A small machine builder makes handling equipment to order, one machine per customer. Brickworks and training halls ask it for a brick stacking gantry robot that takes a whole row of hollow bricks and sets it down at another place, so that nobody lifts rows by hand. The bricks are porous and dusty. Their tops are grooved, their sides are plain, and their holes run along the row.

The robot stands indoors on a concrete floor, with M12 anchors, a 16 A socket and shop air. It arrives complete with its set-down places and switchgear. The customer provides the fence. A stop, or a loss of air, must never drop a row.

This is a middle-priced product: buyers compare it with two labourers, not with a car plant. The builder's trade is sawing, welding and light machining. It cannot mill work larger than 700 mm, and twelve robots a year pay for no moulds or press tools.

| Need | Target or limit |
|---|---|
| Yearly volume | 12 |
| Payload | 30 kg: a row of eight bricks |
| Brick | 200 wide, 100 high, 200 mm along the row; 3.4 kg |
| Width spread within a row | 3 mm |
| Set-down places | four: two at 700 to 850 mm, two at least 140 mm higher |
| Path | a held row passes over a standing one |
| Speed, loaded | 0.9 m/s along, 0.45 m/s up and down |
| Floor space, doors shut | 3,200 x 2,400 mm |
| Height, fully raised | 2,750 mm |
| Mass without bricks | 600 kg |
| Supply | 400 V three-phase, 3 kW; air at 6 bar |
| Emergency stop | to EN 60204-1; travel halts within 100 mm, row stays held |

The designer's answer:

## What a 1.6 m row demands

Eight bricks weigh 27 kg and measure 1,600 mm. They only travel sideways and up, so two driven axes are enough. The hard cases are an emergency stop at full speed, an overrun into the end stop, and one narrow brick in the row.

## Choosing how to carry and hold it

| Choice | Option | Result |
|---|---|---|
| Mover | six-axis arm | The wrist must carry row and jaws, about 86 kg, while three of its axes stand idle. Too dear. |
| | one beam, mast beside it | The mast's centre is at least 102 mm from the beam's, which puts 140 Nm of constant twist into it. |
| | **two beams, mast between** | The load becomes plain downward force on rails 515 mm apart. |
| Grip | fork from below | It must draw out 1,600 mm along the row, so it needs 3,200 mm of depth against 2,400. |
| | suction | Grooved, porous tops leak. |
| | **clamp on the plain sides** | One short stroke, no third driven axis. |
| Jaw face | stiff, with pads | A pad gives 2.9 mm, which must also absorb a crooked row and jaws that bow. |
| | **spring fingers with pads** | Along a whole row, finger and pad together give about 6.5 mm. |

## Four stations and the travel they set

Stations stand 320 mm apart, with laths at 760, 760 and 920, 920 mm: the high ones are outermost. An open jaw then clears the neighbouring row by 73 mm. X travel is 3 x 320 = 960 mm. Z travel is 400 mm. Fully raised, the clamp's lowest edge is at 1,077 mm, 57 mm above a row on the high laths.

## A clamp for uneven bricks

Two 40 mm cylinders at 5 bar pull the jaws together with 2 x 0.5 x 1,144 = 1,144 N. Seventeen of the 20 fingers on each jaw meet a full row, at 67 N each.

- **Stress:** 67 x 160 / 66 mm³ = 162 MPa at the lower screw holes. With only two bricks held, four fingers take the whole force and reach 693 MPa, hence hardened spring steel.
- **Narrow brick:** one long angle would tie the finger tips together, and the pads alone (23 N/mm) would follow a single narrow brick. It loses 1.5 mm a side, which would leave 67 - 1.5 x 23 = 32 N per pad. Two pads' width a side, at friction 0.5, would hold 4 x 0.5 x 32 = 64 N against the brick's 33 N. A hard stop of the mast asks 3.4 x 17.8 = 61 N, so each finger has its own piece of angle. A free finger keeps 67 - 1.5 x 67 / 6.5 = 52 N, and with one shared with a neighbour, 2 x 0.5 x (52 + 32) = 84 N hold. At 4.5 bar, the least at which a row is lifted, each finger starts from 60 N: 2 x 0.5 x (45 + 26) = 71 N hold, against 4 x 0.5 x 26 = 52 N with a whole angle. With the mast at rest, the brick stays up until a finger starts from only (33 + 15 + 35) / 2 = 42 N, at 3.1 bar. A hard stop needs (61 + 15 + 35) / 2 = 56 N, at 4.2 bar.
- **Back-up:** a 92 mm piece of angle on each finger's tip reaches 12 mm under the row and catches a slipping brick. Two screws keep it from turning.

The cylinders sit 85 mm above the pads' centres, so each jaw tries to tip with 97 Nm. Three hangers on roller blocks share it. A lever with two links keeps the jaws centred.

## Beams, mast and the rack between

The builder can't mill a 1,800 mm frame. Slotted aluminium profile solves this, because each rail is centred in a slot by a tongue. Posts and beams are 90 x 90.

The mast is two 40 x 160 profiles that straddle an 80 x 80 rack beam. The X rack's pitch line is thus 62 mm from the middle; on a main beam it would be about 168 mm, with that much more yaw on the carriage.

The carriage is welded first, and its block and Z gearhead seats are milled afterwards. At 555 x 624 mm in plan, with the transducer's arm, it fits the machine.

## Force needed and force available

Moving masses are estimates: carriage 56 kg, mast and head 53, jaws 56, row 30. With the rotor's inertia, X feels like 240 kg. Both axes use a 1 kW, 4.77 Nm servo and a 24-tooth, module 2 pinion.

| Axis | Needed | Available |
|---|---|---|
| X, ratio 5 | 240 x 8 m/s² = 1,920 N in an emergency stop | 924 N rated, 2,771 N peak |
| Z, ratio 10 | 139 x 9.81 = 1,364 N to hold; 139 x 17.8 = 2,474 N plus the rotor in a downward stop | 1,848 N rated, 5,541 N peak |
| Z brake | 1,364 x 0.024 / 10 = 3.3 Nm | 10 Nm |

Gearheads must accept 67 and 133 Nm peak, and on Z 5,541 / cos 20° = 5.9 kN across the shaft. With the mast low, the moving mass is centred about 0.75 m below the middle of the front mast blocks. An emergency stop then loads each with roughly 139 x 8 x 0.75 / 0.264 / 2 = 1.6 kN, plus its share of the direct force. The clamp's centre lies 65 mm to the right of the mast's, which by weight alone adds at most 139 x 9.81 x 0.065 / 0.264 / 2 = 168 N.

## When X overruns

A limit switch acts 6 mm past the last station. At 7 mm a shock absorber takes over: at the 0.9 m/s to which the X drive is capped, 97 J into a 150 J unit, over 15 mm, makes 6.5 kN. Two dowels per bracket carry this into the rack beam, whose ends butt on plates. A diagonal brace holds the right end of the frame. The guide blocks, wipers included, still have 9 mm of rail left at either end.

On Z, polyurethane buffers meet the mast 15 mm below and 5 mm above its travel.

## Pieces for twelve a year

No piece needs a tool of its own beyond jigs and one steel-rule die.

| Pieces | Material | Process and what it asks |
|---|---|---|
| Base, brace, stands | S235 | sawn or laser-cut, welded; straight cuts and mitres |
| Posts, beams, mast, head, jaws | 6063-T6 profile | sawn; joints by brackets and slot nuts |
| Carriage plates, gussets | 6061-T6 | laser-cut or milled, welded; 2 mm left on the seats |
| Hangers | 6061-T6 angle | sawn, drilled in a jig |
| Buffer brackets | 6061-T6 | sawn, milled, reamed with the beam |
| Fingers | spring steel | laser-cut flat, no bends |
| Tip angles | S235 angle | sawn, one per finger; drilled in a jig |
| Pivot post | S235 flat | sawn, drilled, reamed with its bar |
| Pads | EPDM sponge | die-cut, bonded to steel plates |
| Racks; pinions | C45; 16MnCr5 | racks milled, pinions hobbed, all hardened; by a gear shop, since the X rack is 1,100 mm long |
| Lever bushes | phosphor bronze | turned |
| Cabinet | DC01 sheet | laser-cut, folded, welded |

Bought: servos, gearheads, rails, blocks, cylinders, valves, absorbers, energy chain, switchgear.

## Leads, air and stopping

Six cables and one air tube run in an 80 mm energy chain above the rear beam. Two recoil hoses and a spiral cable drop to the head. Check valves lock the air in the cylinders when the clamp valve loses power. They sit above the recoil hoses, and a torn hose would empty the cylinders, so each closing port has a piloted check valve of its own, with a button to bleed it. Pressure at the opening port unlocks it. The drives brake first; after 0.3 s their torque goes off and the Z brake closes.

## Building and servicing

Weld the base and stands, then bolt up posts, ties and beams. Fit rails, rack and end stops, ream the dowel holes, and lower the carriage, with its drives already fitted, onto its X blocks. The X pinion goes on from below, then come the mast from above, the clamp beneath, chain and cabinet. Slotted holes set the X mesh; six forked shims set the Z mesh and draw out singly.

## Check against the brief

| Target | Verdict |
|---|---|
| 12 a year | met: jigs and one steel-rule die, no moulds |
| 30 kg payload | met on drive force; grip friction to be tested |
| 3 mm width spread | not yet shown: a hard stop of the mast asks 61 N, and a narrow brick is held with 84 N at 5 bar and 71 N at 4.5 bar, if friction is 0.5 and the jaws stay straight. At 4.5 bar friction must reach 61 / (2 x 71) = 0.43, and more once the jaws' bow is worked out; to be tested |
| Four places | met: 760 mm, within 700 to 850, and 920 mm, 160 higher where 140 is asked |
| Pass over a standing row | met, 57 mm clear fully raised |
| Speed | met: 1.0 and 0.5 m/s at rated motor speed, with X capped at the 0.9 m/s asked for |
| Floor space | met: about 2,850 x 2,105 mm with the coiled control lead, of 3,200 x 2,400 |
| Height | met: about 2,470 mm of 2,750 |
| Mass | 465 kg estimated, of 600; to be weighed |
| Supply | 3 kW and 6 bar by rating; to be measured |
| Emergency stop | category 1, as EN 60204-1 allows; 0.9² / (2 x 8) = 51 mm of braking, which leaves 49 mm, or 54 ms, to react; stop time and air leakage to be tested |
| Row held when air fails | lost supply: check valves, to be tested; torn recoil hose: the valves on the closing ports lock in at least 4.5 bar, and a narrow brick slips below 4.2 bar in a hard stop of the mast, or below 3.1 bar at rest; leakage with a hose pulled off to be tested |
| Dust | wipers on the guide blocks, filters on the cabinet; the racks lie open, so their wear and cleaning must be settled in a dusty trial |
| Anchors and fence | six lugs for M12 and a guard socket; the anchors' pull in a 9.3 kN overrun must be worked out |
| Middle price | not costed; parts and hours must be priced before release |

Weak spots; those that still ask for a change, sum, test or answer stay open until it is there:

- The tip angles need space under a row, so rows go on laths, never directly on one another. Buyers must still be asked whether that is enough.
- The brace stops the front cabinet door at 31 degrees, so the switchgear faces a rear door.
- One lever pivot holds both jaws and row along X, with up to 86 x 0.9² / (2 x 0.015) = 2.3 kN on an absorber. Its post sits on a slot that runs the same way, where two M8 screws would hold it by friction alone. If it slid, the jaws could run off their rails with the row, so two 6 mm dowels through post and bar take the force. They press on the bar's 2.2 mm wall with 2,300 / (2 x 6 x 2.2) = 87 MPa.
- An absorber hit slows the mast at 0.9² / (2 x 0.015) = 27 m/s², 3.4 times as hard as an emergency stop. A drive that still pushes raises only the absorber's force. The blocks' static rating must be confirmed for it.
- If the X drive still pushes at its peak, it adds 2,771 x 0.015 = 42 J. At the motor's full 1.01 m/s that would make 164 J, and the absorber's 150 J would be exceeded. The slow-down switch before the last place has to prevent that. In case it fails, the X drive is capped at the 0.9 m/s asked for: 240 x 0.9² / 2 + 42 = 139 J. The 240 kg are an estimate, so the moving parts must be weighed first: above 266 kg the absorber is too small.
- Over every place only the controller ends a row's descent; the Z buffers act at least 70 mm lower. The cylinder plates hang 6 mm above the held row and would be driven onto it. The Z drive's downward push must be limited, and the load then left on bricks and laths worked out.
- The end stops' dowels press on the beam's 2.3 mm wall with 6,500 / (2 x 10 x 2.3) = 141 MPa, or 201 MPa if the drive still pushes and 139 J make 9.3 kN; an overrun test with the drive still pushing must show no lasting mark.

## Rows that could still fall

Grip friction is still to be tested, and so is air leakage, also with a recoil hose pulled off. The moving parts are still to be weighed. All three hold up the robot's release, as do the other open points above.

design.py (build123d, millimetres) builds the pieces and their assembly, and ends with product, the parts list, where each made piece names the folder of its shop programs. Part 1 of 4:

FILE: design.py
"""Two-axis brick stacking gantry with a pneumatic row clamp, four lath stations and its switch cabinet."""
import math
from collections import defaultdict
from contextlib import contextmanager

from build123d import *


X, Y, Z = Vector(1, 0, 0), Vector(0, 1, 0), Vector(0, 0, 1)
BOTH = (-1, 1)
CUT = Mode.SUBTRACT
CORNER = (Align.MIN, Align.MIN)
UPRIGHT = (Align.CENTER, Align.MIN)

# Metric fasteners
PITCH = {4: 0.7, 5: 0.8, 6: 1, 8: 1.25, 10: 1.5, 12: 1.75}
TAP_DRILL = {4: 3.3, 5: 4.2, 6: 5, 8: 6.8, 12: 10.2}
CLEAR = {4: 4.5, 5: 5.5, 6: 6.6, 8: 9, 10: 11, 12: 13.5}
CAP_HEAD = {4: 7, 5: 8.5, 6: 10, 8: 13, 12: 18}
BUTTON_HEAD = {4: 7.6, 5: 9.5, 6: 10.5, 8: 14}
SINK = {6: 13.5, 8: 18}
HEX_KEY = {4: 3, 5: 4, 6: 5, 8: 6, 12: 10}
SPANNER = {5: 8, 8: 13, 10: 16, 12: 18}
NUT_M8_H, NUT_M12_H, LOCK_WASHER_T, THICK_WASHER_T, CLINCH_HOLE = 6.8, 10.8, 0.8, 4, 6.4
CBORE_D, CBORE_DEPTH = 11, 7  # for M6 cap screws
TAP_RUNOUT = 5
PLATE_R = 3  # at the corners of plates
EDGE_BREAK = 0.3  # on cut edges that a hand meets

# Slotted profiles by cell size: slot mouth, lip, chamber width, its straight depth, slot depth, core hole, wall
SERIES = {45: (10, 4.5, 20, 7.5, 12.5, 10.2, 2.2), 40: (8.2, 4.5, 18, 7, 12, 6.8, 2.3), 30: (8.2, 2, 16, 5.5, 9, 6.8, 1.8)}
NUT_SECTION = {45: (15, 5), 40: (12, 5), 30: (12, 5)}
BRACKET_LEG, BRACKET_WALL = 42, 6
SLOT = 22.5  # from the middle of a 90 face to its slots

BASE_LEFT, BASE_L, BASE_H = -955, 2700, 160
BASE_RIGHT = BASE_LEFT + BASE_L
FLANGE_W, FLANGE_T, WEB_T, CROSS_W = 90, 6, 4, 80
WEB_H = BASE_H - 2 * FLANGE_T
WEB_L = 2665
CROSS_X = (-690, 1045, BASE_RIGHT - CROSS_W / 2)
BRACE_W, BRACE_D, BRACE_WALL, BRACE_ANGLE, BRACE_TOP = 60, 100, 2, 60, 1505
CAP_L, CAP_W, CAP_T, CAP_HOLE_Y = 165, 130, 6, 40
# Six lugs inside the base: each is levelled by its jack screw, packed, and held down by the site's M12 floor anchor
ANCHOR_X, ANCHOR_W, ANCHOR_L, ANCHOR_T, ANCHOR_AT, JACK_AT, JACK_L = (-790, 700, 1600), 60, 115, 10, 94, 62, 40

# Lath stations
STATION_X, STATION_PITCH, LATH_HIGH, LATH_LOW = -495, 320, 920, 760
STATIONS = [(STATION_X + k * STATION_PITCH, z) for k, z in enumerate((LATH_HIGH, LATH_LOW, LATH_LOW, LATH_HIGH))]
LATH_W, LATH_T, LATH_L, LATH_X = 50, 2, 1540, 50
TUBE, TUBE_WALL, STAND_RAIL, STAND_RAIL_Z = 30, 1.5, 25, 595
STAND_RAIL_L = 3 * STATION_PITCH + 2 * LATH_X + TUBE
BRICK_W, BRICK_H, BRICK_L, ROW_COUNT, LAID_ROW_Y, HELD_ROW_Y = 200, 100, 200, 8, 30, -50

# Frame
POST, POST_L, POST_X, POST_Y, BEAM_L = 90, 1500, 845, 235, 1800
INNER_X, OUTER_X, INNER_Y, OUTER_Y = POST_X - POST / 2, POST_X + POST / 2, POST_Y - POST / 2, POST_Y + POST / 2
POST_TOP = BASE_H + POST_L
BEAM_Z, BEAM_TOP = POST_TOP + POST / 2, POST_TOP + POST
SILL_TOP = BASE_H + BRACE_W
MID_TIE_Z = 980
RACK_BEAM, RACK_BEAM_SLOT = 80, 20
FOOT_H, FOOT_TOE, FOOT_T, FOOT_W, FOOT_SCREWS, FOOT_BOLT = 150, 65, 10, 80, (95, 132), 40
JOIN_W, JOIN_H, JOIN_T, JOIN_PITCH = 40, 80, 6, 40
RISER_L, RISER_X, SHELF_L = 135, 855, 1780
SHELF_TOP = BEAM_TOP + RISER_L + 45

# Twin-shaft roller guides
RAIL_W, RAIL_H, RAIL_SHAFT, RAIL_SHAFT_Z, RAIL_PITCH, RAIL_SEAT = 24, 19, 8, 13, 50, 10
BLOCK_L, BLOCK_W, GUIDE_H, WIPER_T = 92, 66, 37, 3
BLOCK_HOLES = [(-38, 0), (38, 0), (0, -26), (0, 26)]
WIPER_SCREWS = [(-14, 28), (14, 28)]
X_RAIL_L, X_RAIL_LEFT, Z_RAIL_L, JAW_RAIL_L = 1500, -765, 850, 500
TONGUE_H, TONGUE_PLAY, RAIL_LEAD_IN = 1.5, 0.2, 1  # each rail is centred in its slot by a tongue
RAIL_Y = POST_Y + SLOT

X_WORK, Z_RANGE, OPENING, CARRY_Z = (0, 3 * STATION_PITCH), (-250, 150), 52, 100
# At each end of X: a switch slows the drive to 200 mm/s before the last station, the limit switch stops it just past it,
# and beyond that a shock absorber takes the 97 J of the loaded carriage and rotor at full speed
SLOW_ZONE, LIMIT_PAST, ABSORBER_PAST, ABSORBER_STROKE = 80, 6, 7, 15
X_RANGE = tuple(end + s * (ABSORBER_PAST + ABSORBER_STROKE) for s, end in zip(BOTH, X_WORK))

# Mast
MAST_X, MAST_Y, MAST_W, MAST_T, MAST_L, MAST_FOOT = -560, 90, 160, 40, 860, 1405
MAST_CORES = (-60, -20, 20, 60)
MAST_FACE, MAST_TOP, Z_RAIL_X = MAST_Y + MAST_T / 2, MAST_FOOT + MAST_L, MAST_CORES[-1]
TOP_BAR_L, CORE_THREAD = 420, 25
ADAPTER_W, ADAPTER_L, ADAPTER_T = 170, 395, 15
FLAG_LEG, FLAG_T, FLAG_L, FLAG_HOLE, FLAG_Z = 40, 3, 40, 26, (1593, 2187)  # upper and lower limit; each flag only ever reaches its own switch
REAR_RAIL_X = MAST_CORES[1]  # a third rail backs up the rack's profile at the height of the pinion

# Carriage, about the mast's centre line
SEAT_CUT = 2  # the seats of all guide blocks and of the Z gearhead are milled this deep once the carriage is welded
DECK_SEAT_Y, PLATE_SEAT, REAR_SEAT_X, GEARHEAD_SEAT_D = 222, 80, 18, 124  # where those seats begin
SEAT_RUNOUT_R = 25  # guide plate and stop plate face each other, so their seats are side-milled from the plates' ends
DECK_Z, DECK_T, DECK_LEFT, DECK_RIGHT, DECK_Y, DECK_R = BEAM_TOP + GUIDE_H - SEAT_CUT, 25, -185, 305, 290, 7
DECK_TOP = DECK_Z + DECK_T
TONGUE_X, TONGUE_W = -250, 152
NOTCH_X, NOTCH_FRONT, NOTCH_REAR = 205, -185, 135
WINDOW_X, WINDOW_WIDE, WINDOW_STEP = 90, 108, -105
X_BLOCKS = (-125, 255)
PLATE_W, PLATE_H, PLATE_T, PLATE_Z, Z_BLOCK = 200, 360, 15, 1760, 132
PLATE_Y = MAST_FACE + GUIDE_H - SEAT_CUT
# The mast's top bars meet two buffers 15 below the travel, which take its 57 J at full speed; its foot plate meets two 5 above the travel
STOP_W, STOP_PLATE_Z, BUFFER_D, BUFFER_H, BUFFER_STUD = 160, 1780, 30, 40, 12
BUFFER_X = {1: Z_RAIL_X, -1: 40}  # under the top bars, and between the foot plate's screws
GUSSET_T, GUIDE_GUSSET, Z_GUSSET, Z_GUSSET_Y, GUSSET_NOSE = 10, (90, 105), (88, 85), 75, 15
Z_BRACKET_W, Z_BRACKET_R, MOUNT_T = 230, 60, 15
GEAR_PLATE, GEAR_PLATE_HOLES, MESH_ADJUST, GEARHEAD_HOLE = 144, 112, 4, 120
ARM_X, ARM_Y, ARM_W, ARM_LAP = 163, -324, 20, 50
CHAIN_POST_X, CHAIN_POST_Y, CHAIN_ARM_L = 205, 165, 210
VALVE_AT, JUNCTION_AT, UNIT_HOLES = (120, 195), (-20, 197), 60
SPIRAL_AT, SPIRAL_HOLE = (-112, 100), 13.5
SWITCH_SEAT, SWITCH_HOLES, X_SWITCH_L, X_SWITCH_W, X_SWITCH_H = 15, 24, 60, 12, 28
Z_SWITCH_X, Z_SWITCH_H, Z_LIMIT_PAST = 58, 26, 2  # each limit switch acts past the travel and before its buffers
Z_SWITCHES = [flag + end + s * (FLAG_L / 2 + Z_LIMIT_PAST) for flag, end, s in zip(FLAG_Z, Z_RANGE[::-1], BOTH[::-1])]

# End stops of X, on top of the rack beam
STRIKER, STRIKER_H, STRIKER_X, STRIKER_Y = 40, 26, 140, 15
STOP_L, STOP_WIDE, STOP_H, STOP_FOOT, STOP_BOSS, STOP_ROOT, STOP_SCREWS, STOP_PINS = 130, 50, 42, 12, 30, 2, (30, 52), 41
ABSORBER_D, ABSORBER_PITCH, ABSORBER_L, ABSORBER_OUT, ABSORBER_UP, PLUNGER_D = 20, 1.5, 75, 45, 27, 12
DOWEL_D, DOWEL_L, BEAM_STOP_T = 10, 40, 6

# Drives: 130 servo flange (pilot 110, PCD 145); gearhead output with pilot 80, PCD 100 and a DIN 6885 key
SERVO, SERVO_PILOT, SERVO_PCD, SERVO_FLANGE, X_SERVO_L, Z_SERVO_L = 130, 110, 145, 12, 122, 160
ENCODER_D, ENCODER_L, PLUG_L, POWER_SOCKET, POWER_BACK, ENCODER_SOCKET, RECEPTACLE_L = 72, 45, 68, 90, 57, 52, 12
PLUGS = {"Motor plug": (28.58, 1.41), "Encoder plug": (25.4, 1.27)}  # MS3106 shell 18 (1 1/8-18 UNEF) and shell 16 (1-20 UNEF)
FLUTE_AT, FLUTE_R, FLUTE_DEPTH = 29, 8, 4
GEARHEAD_D, GEARHEAD_PILOT, GEARHEAD_PCD, X_GEARHEAD_L, Z_GEARHEAD_L, NECK_L, COUPLER_L = 115, 80, 100, 70, 105, 38, 88
SHAFT_D, SHOULDER, KEY_W, KEY_L, KEYWAY_TO = 22, 8, 6, 40, 13.8
HUB_SCREW = Vector(6, -16, -56)  # the gearhead's clamping screw, behind its access plug
X_RATIO, Z_RATIO, SERVO_NM, SERVO_PEAK_NM, SERVO_RPM, EFFICIENCY = 5, 10, 4.77, 14.3, 2000, 0.93
TOP_SPEED = 900  # mm/s, a cap set in the X drive; Z never reaches it
MODULE, TEETH, PRESSURE_ANGLE, BACKLASH = 2, 24, 20, 0.1
PINION_R, TOOTH_PITCH = MODULE * TEETH / 2, math.pi * MODULE
PINION_L, PINION_FACE, HUB_D, LEAD_IN, WASHER_D, WASHER_T = 50, 25, 38, 0.5, 30, 5
RACK, RACK_HOLE_Y, RACK_HOLE_PITCH, X_RACK_TEETH, Z_RACK_TEETH = 24, 9, 125, 175, 124
RACK_BAR_T, X_BAR_W, Z_BAR_W, X_BAR_SLOT, Z_BAR_SLOT, BAR_THREAD = 15, 60, 40, 48, 30, 16
SHIM_L, SHIM_T = 100, 1  # chosen from 0.2 to 2 to set the Z mesh
X_MESH_GAP, Z_MESH_GAP = 166, 69  # the tooth gaps in which the pinions stand
MESH = RACK - MODULE + PINION_R  # from the rack's back to the pinion's axis
X_DRIVE_X, X_DRIVE_Y = -176, -RACK_BEAM / 2 - MESH
Z_DRIVE_X, Z_DRIVE_Y, Z_DRIVE_Z = 108, MAST_Y - MAST_T / 2 - SHIM_T - MESH, 1915
Z_RACK_FOOT = Z_DRIVE_Z - Z_MESH_GAP * TOOTH_PITCH

# Position transducer on the front beam
SCALE_LEFT, SCALE_L, SCALE_H, SCALE_T, SCALE_GAP, SCALE_CAP, SCALE_CLIPS = -510, 1328, 28, 25, 7, 26, (-385, 650)

# Clamp, about its own centre line
HEAD_X, HEAD_TOP = STATION_X, MAST_FOOT - ADAPTER_T
HEAD_Z, HEAD_BOTTOM = HEAD_TOP - 45, HEAD_TOP - 90
END_BAR_L, SIDE_BAR_L, CROSS_BAR_L, CROSS_BAR_Y = 650, 1090, 470, 175
END_BAR_Y = SIDE_BAR_L / 2 + SLOT
PAD_T, PAD_PLATE_T, PAD_H, PAD_SCREWS = 10, 5, 90, 50
PAD_SQUEEZE = 3  # at full grip the fingers also spring back 4; they are drawn straight
JAW_FACE = BRICK_W / 2 + PAD_T + PAD_PLATE_T - PAD_SQUEEZE
JAW_L, JAW_X, JAW_BACK, JAW_Z, JAW_SLOTS = 2000, JAW_FACE - 15, JAW_FACE - 30, 1195, (-30, 0, 30)
JAW_TOP = JAW_Z + 45
HANGER_LEG, HANGER_T, HANGER_L, HANGER_SCREWS, HANGER_BLOCK = 120, 12, 160, (-55, 0, 55), 66
HANGER_Y = (-END_BAR_Y, 0, END_BAR_Y)  # three blocks share each jaw's 97 Nm, 32 each
HANGER_TOP = HEAD_BOTTOM - GUIDE_H
FINGERS, FINGER_PITCH, FINGER_W, FINGER_L, FINGER_T, FINGER_TIP, FINGER_SCREWS = 20, 95, 55, 275, 3, 935, 28
FINGER_Y = [(k - (FINGERS - 1) / 2) * FINGER_PITCH for k in range(FINGERS)]
FINGER_ROW_L = (FINGERS - 1) * FINGER_PITCH + FINGER_W
PAD_UP, TOE_UP, TOE_LEG, TOE_T = 70, 9, 30, 3
TOE_L = FINGER_PITCH - 3  # one piece per finger, so that each finger springs alone
TOE_ROOT = 5  # the fingers end above the root radius of the rolled angle (EN 10056-1), which is drawn sharp
ROW_Z = FINGER_TIP + PAD_UP - BRICK_H / 2
CYLINDER, CYLINDER_L, CYLINDER_HOLES, CYLINDER_BORE, ROD_D, STROKE, PORTS = 54.5, 115, 38, 40, 12, 70, (8, 107)  # ISO 21287
END_CAP, CYLINDER_Y, CYLINDER_Z, AIR_BAR, SUPPLY_BAR = 14, 4 * FINGER_PITCH, 1090, 5, 6
CYLINDER_PLATE_W, CYLINDER_PLATE_H, CYLINDER_PLATE_T, CYLINDER_PLATE_SCREWS = 100, 179, 10, 80
COUPLING_D, COUPLING_BORE, COUPLING_OUT, COUPLING_FLANGE, COUPLING_SCREWS, COUPLING_HEX = 24, 25, 22, 6, 40, 5
LUG_W, LUG_H, LUG_SCREWS, LUG_PIN = 100, 125, 60, 40
LEVER_R, LEVER_W, LINK_W, LINK_T = 41, 32, 26, 8
LEVER_LEAN = math.sqrt(LEVER_R ** 2 - LUG_PIN ** 2)
LINK_L = JAW_BACK - HANGER_T / 2 + LEVER_LEAN
EYE_D, LEVER_EYE_D, BUSH_PLAY, BUSH_L, BUSH_RIM, BUSH_FLANGE_T = 14, 20, 0.06, 8.4, 3, 4
PIVOT_L, PIVOT_W, PIVOT_H, PIVOT_SCREWS = 90, 45, 10, 60
PIVOT_PIN_D, PIVOT_PIN_L, PIVOT_PINS = 6, 20, 14  # beside the slot, in the bar's outer wall
END_FLOAT = (BUSH_L - LINK_T) / 2
LEVER_Z = HEAD_BOTTOM - PIVOT_H - END_FLOAT - LINK_T
LUG_TOP = LEVER_Z - BUSH_L

# Energy chain
CHAIN_PITCH, CHAIN_H, CHAIN_W, CHAIN_R, CHAIN_LINKS, CHAIN_START, CHAIN_BEND = 40, 50, 80, 80, 47, 840, 30
CHAIN_Y, CHAIN_Z = RAIL_Y + SLOT, SHELF_TOP + CHAIN_H / 2
CHAIN_ARM_TOP = SHELF_TOP + 2 * CHAIN_R
CHAIN_FLOOR, CHAIN_SCREWS = 6, SLOT  # of the end brackets
ROLLING = range(23, 44)  # the pins that pass through the bend

# Cabinet. The brace stands before the front door, so the switchgear faces a rear door
CAB_X, CAB_Y, CAB_W, CAB_H, CAB_T, CAB_R, CAB_LIP = 1425, 440, 720, 1770, 1.5, 3, 25
CAB_D = 280
DOOR_D, DOOR_GAP, DOOR_H = 18, 2, 1760
STILE, STILE_X, STILE_L, SEAL_W, SEAL_T = 15, 344, 1750, 12, 5  # the frame inside the door
LATCH_X, LATCH_Z, LATCH_D, HINGE_Z = -288, 810, 20, 565
PLINTH_W, PLINTH_T, PLINTH_BOLTS = 60, 3, (80, 230)
PLINTH_L = CAB_Y + CAB_D - OUTER_Y
VENT, VENT_SCREWS, VENT_Y, OUTLET_Z, FAN_Z = 200, 220, 140, 1600, 250
MAINS_GLAND, GLAND_Y, GLANDS = 20, 120, [(1380 - 45 * k, d) for k, d in enumerate((20, 20, 20, 12, 20, 20, *[12] * 7))]  # height, thread
EARTH_GLANDS = [(105, 12), (60, 12)]
BUTTON_D, BUTTON_Y, GUARD_Z, STOP_BUTTON_Z, ISOLATOR_Z, CONTROL_GLAND_Z, MAINS_Z = 22.5, 170, 1460, 1300, 1100, 480, 60
# The control box hangs on the cabinet for transport; in work it is screwed outside the site's fence, in front of the stations
CONTROL_W, CONTROL_H, CONTROL_D, CONTROL_Y, CONTROL_Z, CONTROL_SCREWS, CONTROL_STOP = 80, 300, 50, 215, 800, 260, 110
POST_STOP_Z, POST_STOP_D = 1100, 50  # a stop button at the working end of the frame
REGULATOR_Y, REGULATOR_Z, DUMP_VALVE_Z = 215, 1250, 760
MAINS_PLUG = Vector(1700, 800, 32)
CONTROL_LEAD_D, CONTROL_COIL, CONTROL_COIL_R = 9, Vector(1380, 960, 0), 140  # its 10 m lead lies coiled behind the cabinet
PANEL_W, PANEL_H, PANEL_T, PANEL_GAP, PANEL_STUDS = 580, 1340, 2, 30, (540, 1290)
PANEL_BAR_L, PANEL_BAR_W, PANEL_BAR_T = 700, 30, 4
DIN_L, DIN_SCREWS, DIN_Z, DUCT_Z = 520, 490, (560, -220, -560), (400, -60, -390)
DRIVES_Z, DRIVES_SCREWS, DRIVES_X = 180, 200, (180, 60, -70, -190)
EARTH_AT, EARTH_LUG_L, EARTH_LUG_T, STUD_COLLAR = (-220, -635), 22, 1, 2


# Features shared by the pieces

def on(origin, z=Z, x=None):
    """A place with its own z along z."""
    z = Vector(z)
    return Plane(Vector(origin), x_dir=x if x is not None else (Y if abs(z.X) > 0.5 else X), z_dir=z).location


def spaced(length, pitch, margin=10):
    """Stations at one pitch, centred on a length."""
    count = int((length - 2 * margin) // pitch) + 1
    return [(length - (count - 1) * pitch) / 2 + k * pitch for k in range(count)]


def grid(across, along, centre=(0, 0)):
    return [(centre[0] + i * across / 2, centre[1] + j * along / 2) for i in BOTH for j in BOTH]


def bolt_circle(pcd, centre=(0, 0)):
    return grid(pcd / math.sqrt(2), pcd / math.sqrt(2), centre)


def rod(start, way, d, length, mode=Mode.ADD):
    with Locations(on(start, way)):
        Cylinder(d / 2, length, align=(Align.CENTER, Align.CENTER, Align.MIN), mode=mode)


def slab(xs, ys, zs, mode=Mode.ADD):
    """A box between limits; a single number is a width about zero."""
    spans = [sorted(s) if isinstance(s, tuple) else (-s / 2, s / 2) for s in (xs, ys, zs)]
    with Locations(tuple(s[0] for s in spans)):
        Box(*(b - a for a, b in spans), align=Align.MIN, mode=mode)


def holes(mouths, way, d, depth):
    with Locations(*[on(p, way) for p in mouths]):
        Cylinder(d / 2, depth, align=(Align.CENTER, Align.CENTER, Align.MIN), mode=CUT)


def blind_threads(mouths, way, size, depth):
    holes(mouths, way, size, depth)
    holes(mouths, way, TAP_DRILL[size], depth + TAP_RUNOUT)


def break_edges(blank):
    """Chamfers both faces of a cut plate, or both ends of a sawn bar."""
    low, *_, high = blank.edges().filter_by(Plane.XY).group_by(Axis.Z)
    chamfer(low + high, EDGE_BREAK)


def deburred(stock):
    with BuildPart() as blank:
        add(stock)
        break_edges(blank)
    return blank.part


def profile_section(cell, nx, ny):
    mouth, lip, chamber, straight, depth, core, wall = SERIES[cell]
    w, h, floor = nx * cell, ny * cell, chamber / 2 - (depth - straight)
    xs, ys = ([(k - (n - 1) / 2) * cell for k in range(n)] for n in (nx, ny))
    half = [(floor, -depth), (chamber / 2, -straight), (chamber / 2, -lip), (mouth / 2, -lip), (mouth / 2, 1)]
    slots = [Location((x, s * h / 2), 90 - 90 * s) for x in xs for s in BOTH] + [Location((s * w / 2, y), -90 * s) for y in ys for s in BOTH]
    void, corner = cell - chamber - 2 * wall, (cell - chamber) / 2 - 2 * wall
    between = [Rot(0, 0, 90 * k) for k in range(4)] if ny == 2 else [Pos(x + cell / 2, 0) for x in xs[:-1]]
    wide, shoulder = (cell - core) / 2 - 1.4 * wall, h / 2 - straight - wall / 2
    hollow = [(wide, shoulder - wide + void / 2), (void / 2, shoulder), (void / 2, h / 2 - wall)]
    hollow = ([(wide, (cell - core) / 2 + wall)] if ny == 2 else [(x, -y) for x, y in hollow[::-1]]) + hollow
    with BuildSketch() as section:
        RectangleRounded(w, h, 2)
        with Locations(*slots):
            Polygon(*half, *[(-x, y) for x, y in half[::-1]], align=None, mode=CUT)
        with GridLocations(cell, cell, nx, ny):
            Circle(core / 2, mode=CUT)
        with GridLocations(w - 2 * wall - corner, h - 2 * wall - corner, 2, 2):
            Rectangle(corner, corner, mode=CUT)
        for place in between:
            with Locations(place):
                Polygon(*hollow, *[(-x, y) for x, y in hollow[::-1]], align=None, mode=CUT)
        if ny == 2:
            Rectangle(cell - core, cell - core, mode=CUT)
    return section.sketch


# Slotted profiles: cell size, cells across, cells deep, length
PROFILES = {
    "Post": (45, 2, 2, POST_L), "Beam": (45, 2, 2, BEAM_L), "Mid tie": (45, 2, 2, 2 * INNER_Y),
    "End tie": (45, 2, 1, 2 * INNER_Y), "Inner tie": (45, 1, 1, 2 * POST_Y),
    "Rack beam": (40, 2, 2, 2 * INNER_X), "Riser": (45, 2, 1, RISER_L), "Chain shelf": (45, 2, 1, SHELF_L),
    "Chain post": (45, 1, 1, CHAIN_ARM_TOP - 45 - DECK_TOP), "Chain arm": (45, 1, 1, CHAIN_ARM_L),
    "Mast profile": (40, 4, 1, MAST_L), "Mast top bar": (40, 1, 1, TOP_BAR_L),
    "Head end bar": (45, 2, 1, END_BAR_L), "Head side bar": (45, 2, 1, SIDE_BAR_L), "Head cross bar": (45, 2, 1, CROSS_BAR_L),
    "Head pivot bar": (45, 2, 1, CROSS_BAR_L),
    "Jaw beam": (30, 3, 1, JAW_L),
}


def profile(name):
    *cells, length = PROFILES[name]
    with BuildPart() as bar:
        extrude(profile_section(*cells), length, dir=Z)
    return bar.part


def flat_bar(w, t, length):
    with BuildPart() as bar:
        with BuildSketch():
            Rectangle(w, t)
        extrude(amount=length)
    return bar.part


def box_tube(w, h, wall, length):
    with BuildPart() as tube:
        with BuildSketch():
            RectangleRounded(w, h, 2 * wall)
            RectangleRounded(w - 2 * wall, h - 2 * wall, wall, mode=CUT)
        extrude(amount=length)
    return tube.part


def angle_bar(w, h, wall, length):
    """Heel on the z axis, centred on its length."""
    with BuildPart() as bar:
        with BuildSketch():
            Rectangle(w, wall, align=CORNER)
            Rectangle(wall, h, align=CORNER)
        extrude(amount=length / 2, both=True)
    return bar.part


# Base, brace and stands

FOOT_BOLT_X = [i * POST_X + j * (POST / 2 + FOOT_BOLT) for i in BOTH for j in BOTH]
TOP_FLANGE_HOLES = [(s * SLOT, FLANGE_T / 2, x - BASE_LEFT) for x in FOOT_BOLT_X for s in BOTH]
PLINTH_HOLES = [(BASE_H / 2, PLINTH_W / 2, PLINTH_L / 2 + s * y) for y in (PLINTH_L / 2 - CAB_D + b for b in PLINTH_BOLTS) for s in BOTH]
FOOT_POST_HOLES = [(FOOT_T, y, s * SLOT) for y in FOOT_SCREWS for s in BOTH]
FOOT_BASE_HOLES = [(FOOT_BOLT, FOOT_T, s * SLOT) for s in BOTH]
CAP_HOLES = grid(2 * SLOT, 2 * CAP_HOLE_Y, (POST / 2, 0))
JOIN_HOLES = [(0, s * JOIN_PITCH / 2, JOIN_T) for s in BOTH]
BRACE_RISE = BRACE_TOP - BRACE_W / 2 / math.cos(math.radians(BRACE_ANGLE)) - SILL_TOP
BRACE_L = BRACE_RISE / math.sin(math.radians(BRACE_ANGLE))
SILL_L = 825
JACK_HOLE, ANCHOR_HOLE = (0, JACK_AT), (0, ANCHOR_AT)


def make_girder_flange():
    return deburred(flat_bar(FLANGE_W, FLANGE_T, BASE_L))


def make_girder_top_flange():
    with BuildPart() as flange:
        add(deburred(flat_bar(FLANGE_W, FLANGE_T, BASE_L)))
        holes(TOP_FLANGE_HOLES, -Y, CLEAR[10], FLANGE_T)
    return flange.part


def web(length):
    with BuildPart() as plate:
        with BuildSketch():
            Rectangle(length, WEB_H, align=CORNER)
        extrude(amount=WEB_T)
    return plate.part


def make_girder_web():
    with BuildPart() as plate:
        add(web(WEB_L))
        chamfer(plate.edges().filter_by(Axis.Y), EDGE_BREAK)
    return plate.part


def make_cross_flange():
    return flat_bar(CROSS_W, FLANGE_T, 2 * INNER_Y)


def make_cross_web():
    return web(2 * POST_Y - WEB_T)


def make_anchor_lug():
    with BuildPart() as lug:
        with BuildSketch():
            RectangleRounded(ANCHOR_W, ANCHOR_L, 5, align=UPRIGHT)
        extrude(amount=ANCHOR_T)
        holes([ANCHOR_HOLE], Z, CLEAR[12], ANCHOR_T)
        holes([JACK_HOLE], Z, 12, ANCHOR_T)
    return lug.part


def channel(length):
    with BuildPart() as bar:
        with BuildSketch():
            Rectangle(BASE_H, PLINTH_W, align=UPRIGHT)
            with Locations((0, PLINTH_T)):
                Rectangle(BASE_H - 2 * PLINTH_T, PLINTH_W, align=UPRIGHT, mode=CUT)
        extrude(amount=length)
    return bar.part


def make_plinth_side():
    with BuildPart() as side:
        add(deburred(channel(PLINTH_L)))
        holes(PLINTH_HOLES, -X, CLEAR[8], PLINTH_T)  # drilled from both ends, so that it serves left and right
    return side.part


def make_plinth_cross():
    return channel(CAB_W - 2 * PLINTH_W)


def make_sill():
    with BuildPart() as sill:
        add(deburred(box_tube(BRACE_W, BRACE_D, BRACE_WALL, SILL_L + BRACE_W)))
        mitre = Plane((0, 0, SILL_L), z_dir=(math.tan(math.radians(90 - BRACE_ANGLE)), 0, 1))
        split(bisect_by=mitre.offset(-EDGE_BREAK), keep=Keep.BOTTOM)
        extrude(sill.faces().sort_by(Axis.Z)[-1], EDGE_BREAK, taper=45)
    return sill.part


def make_strut():
    return box_tube(BRACE_W, BRACE_D, BRACE_WALL, POST_TOP - SILL_TOP)


def make_brace():
    with BuildPart() as brace:
        with Locations((0, 0, -BRACE_D)):
            add(box_tube(BRACE_W, BRACE_D, BRACE_WALL, BRACE_L + 2 * BRACE_D))
        split(bisect_by=Plane((0, 0, 0), z_dir=(math.tan(math.radians(90 - BRACE_ANGLE)), 0, 1)), keep=Keep.TOP)
        split(bisect_by=Plane((0, 0, BRACE_L), z_dir=(-math.tan(math.radians(BRACE_ANGLE)), 0, 1)), keep=Keep.BOTTOM)
    return brace.part


def make_strut_cap():
    with BuildPart() as cap:
        with BuildSketch():
            RectangleRounded(CAP_L, CAP_W, 5, align=(Align.MIN, Align.CENTER))
            with Locations(*CAP_HOLES):
                Circle(CLEAR[8] / 2, mode=CUT)
        extrude(amount=CAP_T)
        break_edges(cap)
    return cap.part


def make_tall_upright():
    return box_tube(TUBE, TUBE, TUBE_WALL, LATH_HIGH - LATH_T)


def make_short_upright():
    return box_tube(TUBE, TUBE, TUBE_WALL, LATH_LOW - LATH_T)


def make_stand_rail():
    return deburred(box_tube(STAND_RAIL, STAND_RAIL, TUBE_WALL, STAND_RAIL_L))


def make_lath():
    return deburred(angle_bar(LATH_W, LATH_W, LATH_T, LATH_L))


def make_foot_bracket():
    with BuildPart() as foot:
        add(angle_bar(FOOT_TOE, FOOT_H, FOOT_T, FOOT_W))
        holes(FOOT_POST_HOLES, -X, CLEAR[8], FOOT_T)
        holes(FOOT_BASE_HOLES, -Y, CLEAR[10], FOOT_T)
    return foot.part


# Frame

TIE_HOLES = [(0, SLOT, POST_Y + s * RACK_BEAM_SLOT) for s in BOTH]
STOP_X = [MAST_X + STRIKER_X + end + s * (STRIKER / 2 + ABSORBER_OUT) for s, end in zip(BOTH, X_RANGE)]
STOP_HOLES = [(s * x, RACK_BEAM_SLOT - STRIKER_Y, STOP_FOOT) for x in STOP_SCREWS for s in BOTH]
STOP_PIN_HOLES = [(s * STOP_PINS, -STRIKER_Y, STOP_FOOT) for s in BOTH]
STOP_THREAD = (STOP_BOSS / 2, 0, ABSORBER_UP)
RACK_BEAM_PINS = [(RACK_BEAM / 2, 0, INNER_X + x + s * STOP_PINS) for x in STOP_X for s in BOTH]
RACK_BEAM_PIN_DEPTH = DOWEL_L - STOP_FOOT + 2
BEAM_STOP_HOLES = [(0, s * RACK_BEAM_SLOT, BEAM_STOP_T) for s in BOTH]


def make_post():
    return profile("Post")


def make_beam():
    return deburred(profile("Beam"))


def make_mid_tie():
    return deburred(profile("Mid tie"))


def make_end_tie():
    return profile("End tie")


def make_inner_tie():
    with BuildPart() as tie:
        add(profile("Inner tie"))
        holes(TIE_HOLES, -Y, CLEAR[8], 2 * SLOT)  # for the rack beam
    return tie.part


def make_rack_beam():  # it runs between the mast profiles
    with BuildPart() as beam:
        add(deburred(profile("Rack beam")))
        holes(RACK_BEAM_PINS, -X, DOWEL_D, RACK_BEAM_PIN_DEPTH)
    return beam.part


def make_beam_stop():  # the rack beam's left end butts on it, as its right end does on the strut cap
    with BuildPart() as stop:
        extrude(plate_outline(2 * SLOT, RACK_BEAM), BEAM_STOP_T)
        holes(BEAM_STOP_HOLES, -Z, CLEAR[8], BEAM_STOP_T)
    return stop.part


def make_riser():
    return deburred(profile("Riser"))


def make_chain_shelf():
    return deburred(profile("Chain shelf"))


def make_joining_plate():
    with BuildPart() as plate:
        with BuildSketch():
            RectangleRounded(JOIN_W, JOIN_H, 2)
        extrude(amount=JOIN_T)
        with Locations(*JOIN_HOLES):
            CounterSinkHole(CLEAR[6] / 2, SINK[6] / 2, counter_sink_angle=90)
    return plate.part


def make_buffer_bracket():  # screwed and pinned to the rack beam; it takes the shock absorber from either end
    with BuildPart() as bracket:
        with BuildSketch(Plane.XZ) as side:
            Rectangle(STOP_L, STOP_FOOT, align=UPRIGHT)
            Rectangle(STOP_BOSS, STOP_H, align=UPRIGHT)
            fillet(side.vertices().group_by(Axis.Y)[1].sort_by(Axis.X)[1:3], STOP_ROOT)
        extrude(amount=STOP_WIDE / 2, both=True)
        with Locations(*STOP_HOLES):
            CounterSinkHole(CLEAR[8] / 2, SINK[8] / 2, counter_sink_angle=90)
        holes(STOP_PIN_HOLES, -Z, DOWEL_D, STOP_FOOT)
        holes([STOP_THREAD], -X, ABSORBER_D, STOP_BOSS)
    return bracket.part


# Tapped strips that lie in the slots: series, length, M5 stations
STRIPS = {
    "X rail strip": (45, X_RAIL_L, spaced(X_RAIL_L, RAIL_PITCH)),
    "Z rail strip": (40, Z_RAIL_L, spaced(Z_RAIL_L, RAIL_PITCH)),
    "Jaw rail strip": (45, JAW_RAIL_L, spaced(JAW_RAIL_L, RAIL_PITCH)),
    "Middle rail strip": (45, CROSS_BAR_L, spaced(CROSS_BAR_L, RAIL_PITCH)),
    "Finger strip": (30, FINGER_ROW_L, [FINGER_ROW_L / 2 + y + s * FINGER_SCREWS / 2 for y in FINGER_Y for s in BOTH]),
}


def nut_strip(name):
    series, length, stations = STRIPS[name]
    w, t = NUT_SECTION[series]
    with BuildPart() as strip:
        with BuildSketch():
            Rectangle(length, w, align=(Align.MIN, Align.CENTER))
            with Locations(*[(x, 0) for x in stations]):
                Circle(5 / 2, mode=CUT)
        extrude(amount=-t)
    return strip.part


def make_x_rail_strip():
    return nut_strip("X rail strip")


def make_z_rail_strip():
    return nut_strip("Z rail strip")


def make_jaw_rail_strip():
    return nut_strip("Jaw rail strip")


def make_middle_rail_strip():
    return nut_strip("Middle rail strip")


def make_finger_strip():
    return nut_strip("Finger strip")


# Racks and pinions

def rack_holes(teeth):
    return [(x, RACK_HOLE_Y) for x in spaced(teeth * TOOTH_PITCH, RACK_HOLE_PITCH)]


def bar_holes(teeth, slot):
    """Holes for the screws into the slot, midway between those of the rack."""
    return [(x + RACK_HOLE_PITCH / 2, RACK_BAR_T, -slot) for x, _ in rack_holes(teeth)[:-1]]


def rack(teeth):
    slope, gap = math.tan(math.radians(PRESSURE_ANGLE)), TOOTH_PITCH / 4 + BACKLASH / 2
    root, tip = gap - 1.25 * MODULE * slope, gap + MODULE * slope
    with BuildPart() as bar:
        with BuildSketch():
            Rectangle(teeth * TOOTH_PITCH, RACK, align=CORNER)
            with Locations(*[(k * TOOTH_PITCH, RACK) for k in range(teeth + 1)]):
                Polygon((-tip, 0), (-root, -2.25 * MODULE), (root, -2.25 * MODULE), (tip, 0), align=None, mode=CUT)
        extrude(amount=RACK)
        with Locations(*raised(rack_holes(teeth), RACK)):
            CounterSinkHole(CLEAR[6] / 2, SINK[6] / 2, counter_sink_angle=90)
    return bar.part


def rack_bar(teeth, width, slot, start, length):
    with BuildPart() as bar:
        with BuildSketch():
            with Locations((start, 0)):
                Rectangle(length, RACK_BAR_T, align=CORNER)
        extrude(amount=-width)
        blind_threads(rack_holes(teeth), -Z, 6, BAR_THREAD)
        holes(bar_holes(teeth, slot), -Y, CLEAR[6], RACK_BAR_T)
    return bar.part


def make_x_rack():
    return rack(X_RACK_TEETH)


def make_z_rack():
    return rack(Z_RACK_TEETH)


def make_x_rack_bar():
    return rack_bar(X_RACK_TEETH, X_BAR_W, X_BAR_SLOT, 0, X_RACK_TEETH * TOOTH_PITCH)


def make_z_rack_bar():  # as long as the mast: it butts on top bar and foot plate, so the load doesn't hang on its slot nuts
    return rack_bar(Z_RACK_TEETH, Z_BAR_W, Z_BAR_SLOT, MAST_FOOT - Z_RACK_FOOT, MAST_L)


def make_z_rack_shim():  # one at each screw; forked, so that it draws out sideways above the drive bracket or below the deck
    with BuildPart() as shim:
        with BuildSketch():
            with Locations((0, -Z_BAR_W)):
                Rectangle(SHIM_L, Z_BAR_W + RACK, align=UPRIGHT)
                SlotCenterToCenter(2 * (Z_BAR_W - Z_BAR_SLOT), 7, rotation=90, mode=CUT)
        extrude(amount=SHIM_T)
    return shim.part


def gear_section():
    base, root, tip = PINION_R * math.cos(math.radians(PRESSURE_ANGLE)), PINION_R - 1.25 * MODULE, PINION_R + MODULE

    def involute(r):
        angle = math.acos(min(base / r, 1))
        return math.tan(angle) - angle

    def flank(r, side):
        half = (TOOTH_PITCH / 2 - BACKLASH) / (2 * PINION_R) + involute(PINION_R) - involute(r)
        return r * math.cos(half), side * r * math.sin(half)

    with BuildSketch() as tooth:
        with BuildLine():
            for side in BOTH:
                Spline(*[flank(base + (tip - base) * k / 5, side) for k in range(6)])
            Polyline(flank(base, 1), flank(root - 1, 1), flank(root - 1, -1), flank(base, -1))
            ThreePointArc(flank(tip, -1), (tip, 0), flank(tip, 1))
        make_face()
    with BuildSketch() as gear:
        Circle(root)
        with PolarLocations(0, TEETH):
            add(tooth.sketch)
    return gear.sketch


def make_pinion():
    with BuildPart() as pinion:
        with BuildSketch():
            Circle(HUB_D / 2)
        extrude(amount=PINION_L - PINION_FACE)
        extrude(Pos(0, 0, PINION_L - PINION_FACE) * gear_section(), PINION_FACE, dir=Z)
        holes([(0, 0, 0)], Z, SHAFT_D, PINION_L)
        chamfer(pinion.edges().group_by(Axis.Z)[0], LEAD_IN)
        slab((0, KEYWAY_TO), KEY_W, (0, PINION_L), CUT)  # DIN 6885 keyway
    return pinion.part


def make_pinion_washer():
    with BuildPart() as washer:
        with BuildSketch():
            Circle(WASHER_D / 2)
            Circle(CLEAR[8] / 2, mode=CUT)
        extrude(amount=WASHER_T)
    return washer.part


# Carriage

DECK_BLOCK_HOLES = [(x + u, s * RAIL_Y + v) for s in BOTH for x in X_BLOCKS for u, v in BLOCK_HOLES]
DECK_GEAR_HOLES = grid(GEAR_PLATE_HOLES, GEAR_PLATE_HOLES, (X_DRIVE_X, X_DRIVE_Y))
DECK_UNIT_HOLES = [(x + s * UNIT_HOLES / 2, y) for x, y in (JUNCTION_AT, VALVE_AT) for s in BOTH]
GUIDE_HOLES = [(x + v, y + u) for x, y in grid(2 * Z_RAIL_X, 2 * Z_BLOCK) for u, v in BLOCK_HOLES]
REAR_BLOCK_Y, REAR_SEAT_Y = (PLATE_Z + y - STOP_PLATE_Z for y in (Z_BLOCK, PLATE_SEAT))
REAR_BLOCK_HOLES = [(REAR_RAIL_X + v, REAR_BLOCK_Y + u) for u, v in BLOCK_HOLES]
STOP_SWITCH_HOLES = [(Z_SWITCH_X + s * SWITCH_HOLES / 2, z - STOP_PLATE_Z) for z in Z_SWITCHES for s in BOTH]
Z_AXIS_UP = Z_DRIVE_Z - DECK_TOP
ARM_HOLE = (ARM_Y, BEAM_Z - DECK_TOP)


def buffer_seats(side):
    return [(s * BUFFER_X[side], side * PLATE_H / 2, PLATE_T / 2) for s in BOTH]


def deck_outline():
    with BuildSketch() as outline:
        Polygon((DECK_LEFT, -DECK_Y), (DECK_RIGHT, -DECK_Y), (DECK_RIGHT, NOTCH_FRONT), (NOTCH_X, NOTCH_FRONT),
                (NOTCH_X, NOTCH_REAR), (DECK_RIGHT, NOTCH_REAR), (DECK_RIGHT, DECK_Y), (DECK_LEFT, DECK_Y),
                (DECK_LEFT, X_DRIVE_Y + TONGUE_W / 2), (TONGUE_X, X_DRIVE_Y + TONGUE_W / 2),
                (TONGUE_X, X_DRIVE_Y - TONGUE_W / 2), (DECK_LEFT, X_DRIVE_Y - TONGUE_W / 2), align=None)
        fillet(outline.vertices(), DECK_R)
    return outline.sketch


def deck_window():
    end = PLATE_Y + PLATE_T
    half = [(WINDOW_WIDE, -end), (WINDOW_WIDE, WINDOW_STEP), (WINDOW_X, WINDOW_STEP), (WINDOW_X, end)]
    with BuildSketch() as window:
        Polygon(*half, *[(-x, y) for x, y in half[::-1]], align=None)
        fillet(window.vertices(), DECK_R)
    return window.sketch


def make_carriage_plate():
    with BuildPart() as deck:
        extrude(deck_outline(), DECK_T, dir=Z)
        extrude(deck_window(), DECK_T, dir=Z, mode=CUT)
        holes([(X_DRIVE_X, X_DRIVE_Y)], Z, GEARHEAD_HOLE, DECK_T)
        with Locations(*[(x, y, DECK_T) for x, y in DECK_BLOCK_HOLES]):
            CounterBoreHole(CLEAR[6] / 2, CBORE_D / 2, CBORE_DEPTH, DECK_T)
        holes(DECK_GEAR_HOLES, Z, 8, DECK_T)
        holes(DECK_UNIT_HOLES, Z, 5, DECK_T)
        holes([(CHAIN_POST_X, CHAIN_POST_Y)], Z, CLEAR[12], DECK_T)
        holes([SPIRAL_AT], Z, SPIRAL_HOLE, DECK_T)
        for s in BOTH:
            slab((TONGUE_X, DECK_RIGHT), (s * DECK_SEAT_Y, s * DECK_Y), (0, SEAT_CUT), CUT)
    return deck.part


def make_striker():  # under the deck, between the shock absorbers
    return flat_bar(STRIKER, STRIKER, STRIKER_H)


def plate_outline(w, h):
    with BuildSketch() as outline:
        RectangleRounded(w, h, PLATE_R)
    return outline.sketch


def make_guide_plate():
    with BuildPart() as plate:
        extrude(plate_outline(PLATE_W, PLATE_H), PLATE_T)
        break_edges(plate)
        with Locations(*[(x, y, PLATE_T) for x, y in GUIDE_HOLES]):
            CounterBoreHole(CLEAR[6] / 2, CBORE_D / 2, CBORE_DEPTH, PLATE_T)
        for s in BOTH:
            slab(PLATE_W, (s * PLATE_SEAT, s * PLATE_H / 2), (0, SEAT_CUT), CUT)
    return plate.part


def make_stop_plate():
    with BuildPart() as plate:
        extrude(plate_outline(STOP_W, PLATE_H), PLATE_T)
        break_edges(plate)
        with BuildSketch(Plane.XZ.offset(-PLATE_H / 2)):
            with Locations((REAR_SEAT_X - STOP_W / 2, PLATE_T - SEAT_CUT + SEAT_RUNOUT_R)):
                SlotCenterToCenter(STOP_W, 2 * SEAT_RUNOUT_R)
        extrude(amount=PLATE_H / 2 - REAR_SEAT_Y, mode=CUT)
        with Locations(*[on(p, -Z) for p in REAR_BLOCK_HOLES]):
            CounterBoreHole(CLEAR[6] / 2, CBORE_D / 2, CBORE_DEPTH, PLATE_T)
        holes(STOP_SWITCH_HOLES, Z, CLEAR[5], PLATE_T)
        for side in BOTH:
            blind_threads(buffer_seats(side), Y * -side, 6, BAR_THREAD)
    return plate.part


def gusset(run, rise):
    with BuildPart() as plate:
        with BuildSketch():
            Polygon((0, 0), (run, 0), (run, GUSSET_NOSE), (GUSSET_NOSE, rise), (0, rise), align=None)
        extrude(amount=GUSSET_T)
        break_edges(plate)
    return plate.part


def make_guide_gusset():
    return gusset(*GUIDE_GUSSET)


def make_drive_gusset():
    return gusset(*Z_GUSSET)


def z_bracket_outline():
    foot = Z_BRACKET_W / 2
    turn = math.acos(Z_BRACKET_R / math.hypot(foot, Z_AXIS_UP - 3 * GUSSET_NOSE)) - math.atan2(Z_AXIS_UP - 3 * GUSSET_NOSE, foot)
    x, y = Z_BRACKET_R * math.cos(turn), Z_AXIS_UP + Z_BRACKET_R * math.sin(turn)
    with BuildSketch() as outline:
        with BuildLine():
            Polyline((-x, y), (-foot, 3 * GUSSET_NOSE), (-foot, 0), (foot, 0), (foot, 3 * GUSSET_NOSE), (x, y))
            ThreePointArc((x, y), (0, Z_AXIS_UP + Z_BRACKET_R), (-x, y))
        make_face()
    return outline.sketch


def gearhead_seat(centre, face):
    """Pilot bore 80 H7 with its lead-in, and four holes on PCD 100."""
    with Locations((*centre, face)):
        CounterSinkHole(GEARHEAD_PILOT / 2, GEARHEAD_PILOT / 2 + LEAD_IN, face, 90)
    holes(bolt_circle(GEARHEAD_PCD, centre), Z, CLEAR[8], face)


def make_z_drive_bracket():
    with BuildPart() as bracket:
        extrude(z_bracket_outline(), MOUNT_T, dir=Z)
        break_edges(bracket)
        holes([(0, Z_AXIS_UP, MOUNT_T)], -Z, GEARHEAD_SEAT_D, SEAT_CUT)
        gearhead_seat((0, Z_AXIS_UP), MOUNT_T - SEAT_CUT)
    return bracket.part


def mesh_slots():
    with BuildSketch() as slots:
        with Locations(*grid(GEAR_PLATE_HOLES, GEAR_PLATE_HOLES)):
            SlotCenterToCenter(MESH_ADJUST, CLEAR[8], rotation=90)
    return slots.sketch


def make_x_gear_plate():
    with BuildPart() as plate:
        extrude(plate_outline(GEAR_PLATE, GEAR_PLATE), MOUNT_T)
        extrude(mesh_slots(), MOUNT_T, dir=Z, mode=CUT)
        gearhead_seat((0, 0), MOUNT_T)
    return plate.part


def make_transducer_arm():
    front, back, low = ARM_Y - ARM_W / 2, ARM_Y + ARM_W / 2, ARM_HOLE[1] - 15
    with BuildPart() as arm:
        with BuildSketch():
            Polygon((front, low), (back, low), (back, 0), (ARM_LAP - DECK_Y, 0), (ARM_LAP - DECK_Y, 12), (front, 12), align=None)
        extrude(amount=GUSSET_T)
        break_edges(arm)
        holes([ARM_HOLE], Z, CLEAR[5], GUSSET_T)
    return arm.part

def make_chain_post():
    with BuildPart() as post:
        add(profile("Chain post"))
        holes([(0, 0, 0)], Z, 12, CORE_THREAD)
    return post.part


def make_chain_arm():
    return deburred(profile("Chain arm"))


# Mast

TOP_BAR_HOLES = [(0, MAST_T / 2, TOP_BAR_L / 2 + s * MAST_Y) for s in BOTH]
ADAPTER_MAST_HOLES = [(x, s * MAST_Y) for s in BOTH for x in MAST_CORES]
ADAPTER_HEAD_HOLES = grid(2 * Z_RAIL_X, 2 * CROSS_BAR_Y)
FLAG_HOLES = [(FLAG_T, FLAG_HOLE, s * 11) for s in BOTH]


def make_mast_profile():
    with BuildPart() as mast:
        add(deburred(profile("Mast profile")))
        holes([(x, 0, 0) for x in MAST_CORES], Z, 8, CORE_THREAD)
        holes([(s * Z_RAIL_X, 0, MAST_L) for s in BOTH], -Z, 8, CORE_THREAD)
    return mast.part


def make_mast_top_bar():
    with BuildPart() as bar:
        add(deburred(profile("Mast top bar")))
        holes(TOP_BAR_HOLES, -Y, CLEAR[8], MAST_T)
    return bar.part


def make_mast_foot_plate():
    with BuildPart() as plate:
        extrude(plate_outline(ADAPTER_W, ADAPTER_L), ADAPTER_T)
        break_edges(plate)
        holes(ADAPTER_HEAD_HOLES, Z, CLEAR[8], ADAPTER_T)
        with Locations(*[on(p, -Z) for p in ADAPTER_MAST_HOLES]):
            CounterSinkHole(CLEAR[8] / 2, SINK[8] / 2, counter_sink_angle=90)
    return plate.part


def make_switch_flag():
    with BuildPart() as flag:
        add(angle_bar(FLAG_LEG, FLAG_LEG, FLAG_T, FLAG_L))
        holes(FLAG_HOLES, -X, CLEAR[6], FLAG_T)
    return flag.part


# Clamp

HANGER_BLOCK_HOLES = [(HANGER_BLOCK + u, HANGER_T, v) for u, v in BLOCK_HOLES]
HANGER_BEAM_HOLES = [(HANGER_T, HANGER_TOP - JAW_Z + z, y) for z in JAW_SLOTS for y in HANGER_SCREWS]
LUG_HOLES = [(s * LUG_SCREWS / 2, z) for z in JAW_SLOTS for s in BOTH]
FINGER_BEAM_HOLES = [(s * FINGER_SCREWS / 2, JAW_Z + z - FINGER_TIP) for z in JAW_SLOTS[:2] for s in BOTH]
PAD_HOLES = [(0, s * PAD_SCREWS / 2) for s in BOTH]
FINGER_TOE_HOLES = [(s * FINGER_SCREWS / 2, TOE_UP) for s in BOTH]
TOE_HOLES = [(0, TOE_T + TOE_ROOT + y, x) for x, y in FINGER_TOE_HOLES]
LUG_THREAD = (-LUG_PIN, LUG_TOP - JAW_Z, HANGER_T / 2)
CYLINDER_PLATE_HOLES = grid(CYLINDER_PLATE_SCREWS, 2 * JAW_SLOTS[-1], (0, JAW_Z - CYLINDER_Z))
COUPLING_HOLES = [(0, s * COUPLING_SCREWS / 2) for s in BOTH]
LEVER_PINS = [(s * LEVER_R, 0) for s in BOTH]
LINK_EYES = [(s * LINK_L / 2, 0) for s in BOTH]
PIVOT_HOLES = [(s * PIVOT_SCREWS / 2, 0, PIVOT_H) for s in BOTH]
PIVOT_PIN_HOLES = [(0, s * PIVOT_PINS, PIVOT_H) for s in BOTH]
PIVOT_BAR_HOLES = [(HEAD_BOTTOM - HEAD_Z, s * PIVOT_PINS, CROSS_BAR_L / 2) for s in BOTH]


def make_head_end_bar():
    return deburred(profile("Head end bar"))


def make_head_side_bar():
    return deburred(profile("Head side bar"))


def make_head_cross_bar():
    return profile("Head cross bar")


def make_head_pivot_bar():  # the cross bar to which the pivot post is pinned
    with BuildPart() as bar:
        add(profile("Head pivot bar"))
        holes(PIVOT_BAR_HOLES, X, PIVOT_PIN_D, PIVOT_PIN_L - PIVOT_H + 2)
    return bar.part


def make_jaw_beam():
    return deburred(profile("Jaw beam"))


def make_hanger():
    with BuildPart() as hanger:
        add(deburred(angle_bar(HANGER_LEG, HANGER_LEG, HANGER_T, HANGER_L)))
        holes(HANGER_BLOCK_HOLES, -Y, CLEAR[6], HANGER_T)
        holes(HANGER_BEAM_HOLES, -X, CLEAR[6], HANGER_T)
    return hanger.part


def make_jaw_lug():
    with BuildPart() as lug:
        with BuildSketch():
            with Locations((0, LUG_TOP - JAW_Z - LUG_H)):
                RectangleRounded(LUG_W, LUG_H, 3, align=UPRIGHT)
        extrude(amount=HANGER_T)
        holes(LUG_HOLES, Z, CLEAR[6], HANGER_T)
        blind_threads([LUG_THREAD], -Y, 6, BAR_THREAD)  # for the centring link
    return lug.part


def make_finger():  # a leaf of hardened spring strip: 160 MPa at each grip, 700 with only two bricks in the clamp
    with BuildPart() as finger:
        with BuildSketch():
            RectangleRounded(FINGER_W, FINGER_L, 3, align=UPRIGHT)
            with Locations(*FINGER_BEAM_HOLES, *[(x, PAD_UP + y) for x, y in PAD_HOLES], *FINGER_TOE_HOLES):
                Circle(CLEAR[5] / 2, mode=CUT)
        extrude(amount=FINGER_T)
    return finger.part


def make_pad_plate():
    with BuildPart() as plate:
        extrude(plate_outline(FINGER_W, PAD_H), PAD_PLATE_T)
        holes(PAD_HOLES, Z, 5, PAD_PLATE_T)
    return plate.part


def make_pad():
    with BuildPart() as pad:
        extrude(plate_outline(FINGER_W, PAD_H), PAD_T)
    return pad.part


def make_toe_angle():
    with BuildPart() as toe:
        add(deburred(angle_bar(TOE_LEG, TOE_LEG, TOE_T, TOE_L)))
        holes(TOE_HOLES, X, CLEAR[5], TOE_T)
    return toe.part


def make_cylinder_plate():  # it takes either the barrel or the rod's floating coupling
    with BuildPart() as plate:
        with BuildSketch():
            with Locations((0, JAW_TOP - CYLINDER_Z - CYLINDER_PLATE_H)):
                RectangleRounded(CYLINDER_PLATE_W, CYLINDER_PLATE_H, 5, align=UPRIGHT)
        extrude(amount=CYLINDER_PLATE_T)
        holes(CYLINDER_PLATE_HOLES, Z, CLEAR[6], CYLINDER_PLATE_T)
        with Locations(*[on(p, -Z) for p in grid(CYLINDER_HOLES, CYLINDER_HOLES)]):
            CounterSinkHole(CLEAR[6] / 2, SINK[6] / 2, counter_sink_angle=90)
        holes([(0, 0)], Z, COUPLING_BORE, CYLINDER_PLATE_T)
        holes(COUPLING_HOLES, Z, 5, CYLINDER_PLATE_T)
    return plate.part


def make_centring_lever():
    with BuildPart() as lever:
        with BuildSketch():
            SlotCenterToCenter(2 * LEVER_R, LEVER_W)
        extrude(amount=LINK_T)
        holes([(0, 0)], Z, LEVER_EYE_D, LINK_T)
        holes(LEVER_PINS, Z, 6, LINK_T)
    return lever.part


def make_centring_link():
    with BuildPart() as link:
        with BuildSketch():
            SlotCenterToCenter(LINK_L, LINK_W)
        extrude(amount=LINK_T)
        holes(LINK_EYES, Z, EYE_D, LINK_T)
    return link.part


def flanged_bush(eye, screw):
    bore, sleeve, flange = CLEAR[screw] / 2, (eye - BUSH_PLAY) / 2, eye / 2 + BUSH_RIM
    with BuildPart() as bush:
        with BuildSketch(Plane.XZ):
            Polygon((bore, 0), (sleeve - LEAD_IN, 0), (sleeve, LEAD_IN), (sleeve, BUSH_L), (flange, BUSH_L),
                    (flange, BUSH_L + BUSH_FLANGE_T), (bore, BUSH_L + BUSH_FLANGE_T), align=None)
        revolve(axis=Axis.Z)
    return bush.part


def make_pivot_bush():
    return flanged_bush(EYE_D, 6)


def make_lever_bush():  # it carries the force of both links
    return flanged_bush(LEVER_EYE_D, 8)


def make_pivot_post():  # it alone holds both jaws and the row along X
    with BuildPart() as post:
        with BuildSketch():
            Rectangle(PIVOT_L, PIVOT_W)
        extrude(amount=PIVOT_H)
        holes([(0, 0)], Z, 8, PIVOT_H)
        holes(PIVOT_PIN_HOLES, -Z, PIVOT_PIN_D, PIVOT_H)
        with Locations(*PIVOT_HOLES):
            CounterSinkHole(CLEAR[8] / 2, SINK[8] / 2, counter_sink_angle=90)
    return post.part


# Cabinet

PANEL_HOLES = ([(s * DIN_SCREWS / 2, z) for z in DIN_Z + DUCT_Z for s in BOTH]
               + [(x, DRIVES_Z + s * DRIVES_SCREWS / 2) for x in DRIVES_X for s in BOTH])
FLOOR_HOLES = [(s * (CAB_W - PLINTH_W) / 2, y) for s in BOTH for y in PLINTH_BOLTS]
PANEL_BAR_HOLES = [(s * PANEL_STUDS[0] / 2, 0) for s in BOTH]
REAR_OPENING = (CAB_W - 2 * CAB_LIP, CAB_H - 2 * CAB_LIP, 3)
LID_LIP_W, LID_SETBACK, LID_CORNER = CAB_W - 2 * CAB_LIP - 2, 5, 3
# Side walls, left (-1) and right (1): the height of the vent, and round holes as depth, height, diameter
VENT_Z = {-1: OUTLET_Z, 1: FAN_Z}
WALL_HOLES = {
    -1: [(GLAND_Y, z, d + 0.5) for z, d in GLANDS + EARTH_GLANDS]
    + [(REGULATOR_Y + s * UNIT_HOLES / 2, z, CLEAR[5]) for z in (REGULATOR_Z, DUMP_VALVE_Z) for s in BOTH],
    1: [(BUTTON_Y, z, BUTTON_D) for z in (STOP_BUTTON_Z, ISOLATOR_Z)] + [(BUTTON_Y, z, MAINS_GLAND + 0.5) for z in (MAINS_Z, CONTROL_GLAND_Z)]
    + [(BUTTON_Y, GUARD_Z, 12.5)] + [(CONTROL_Y, CONTROL_Z + s * CONTROL_SCREWS / 2, CLEAR[5]) for s in BOTH],
}
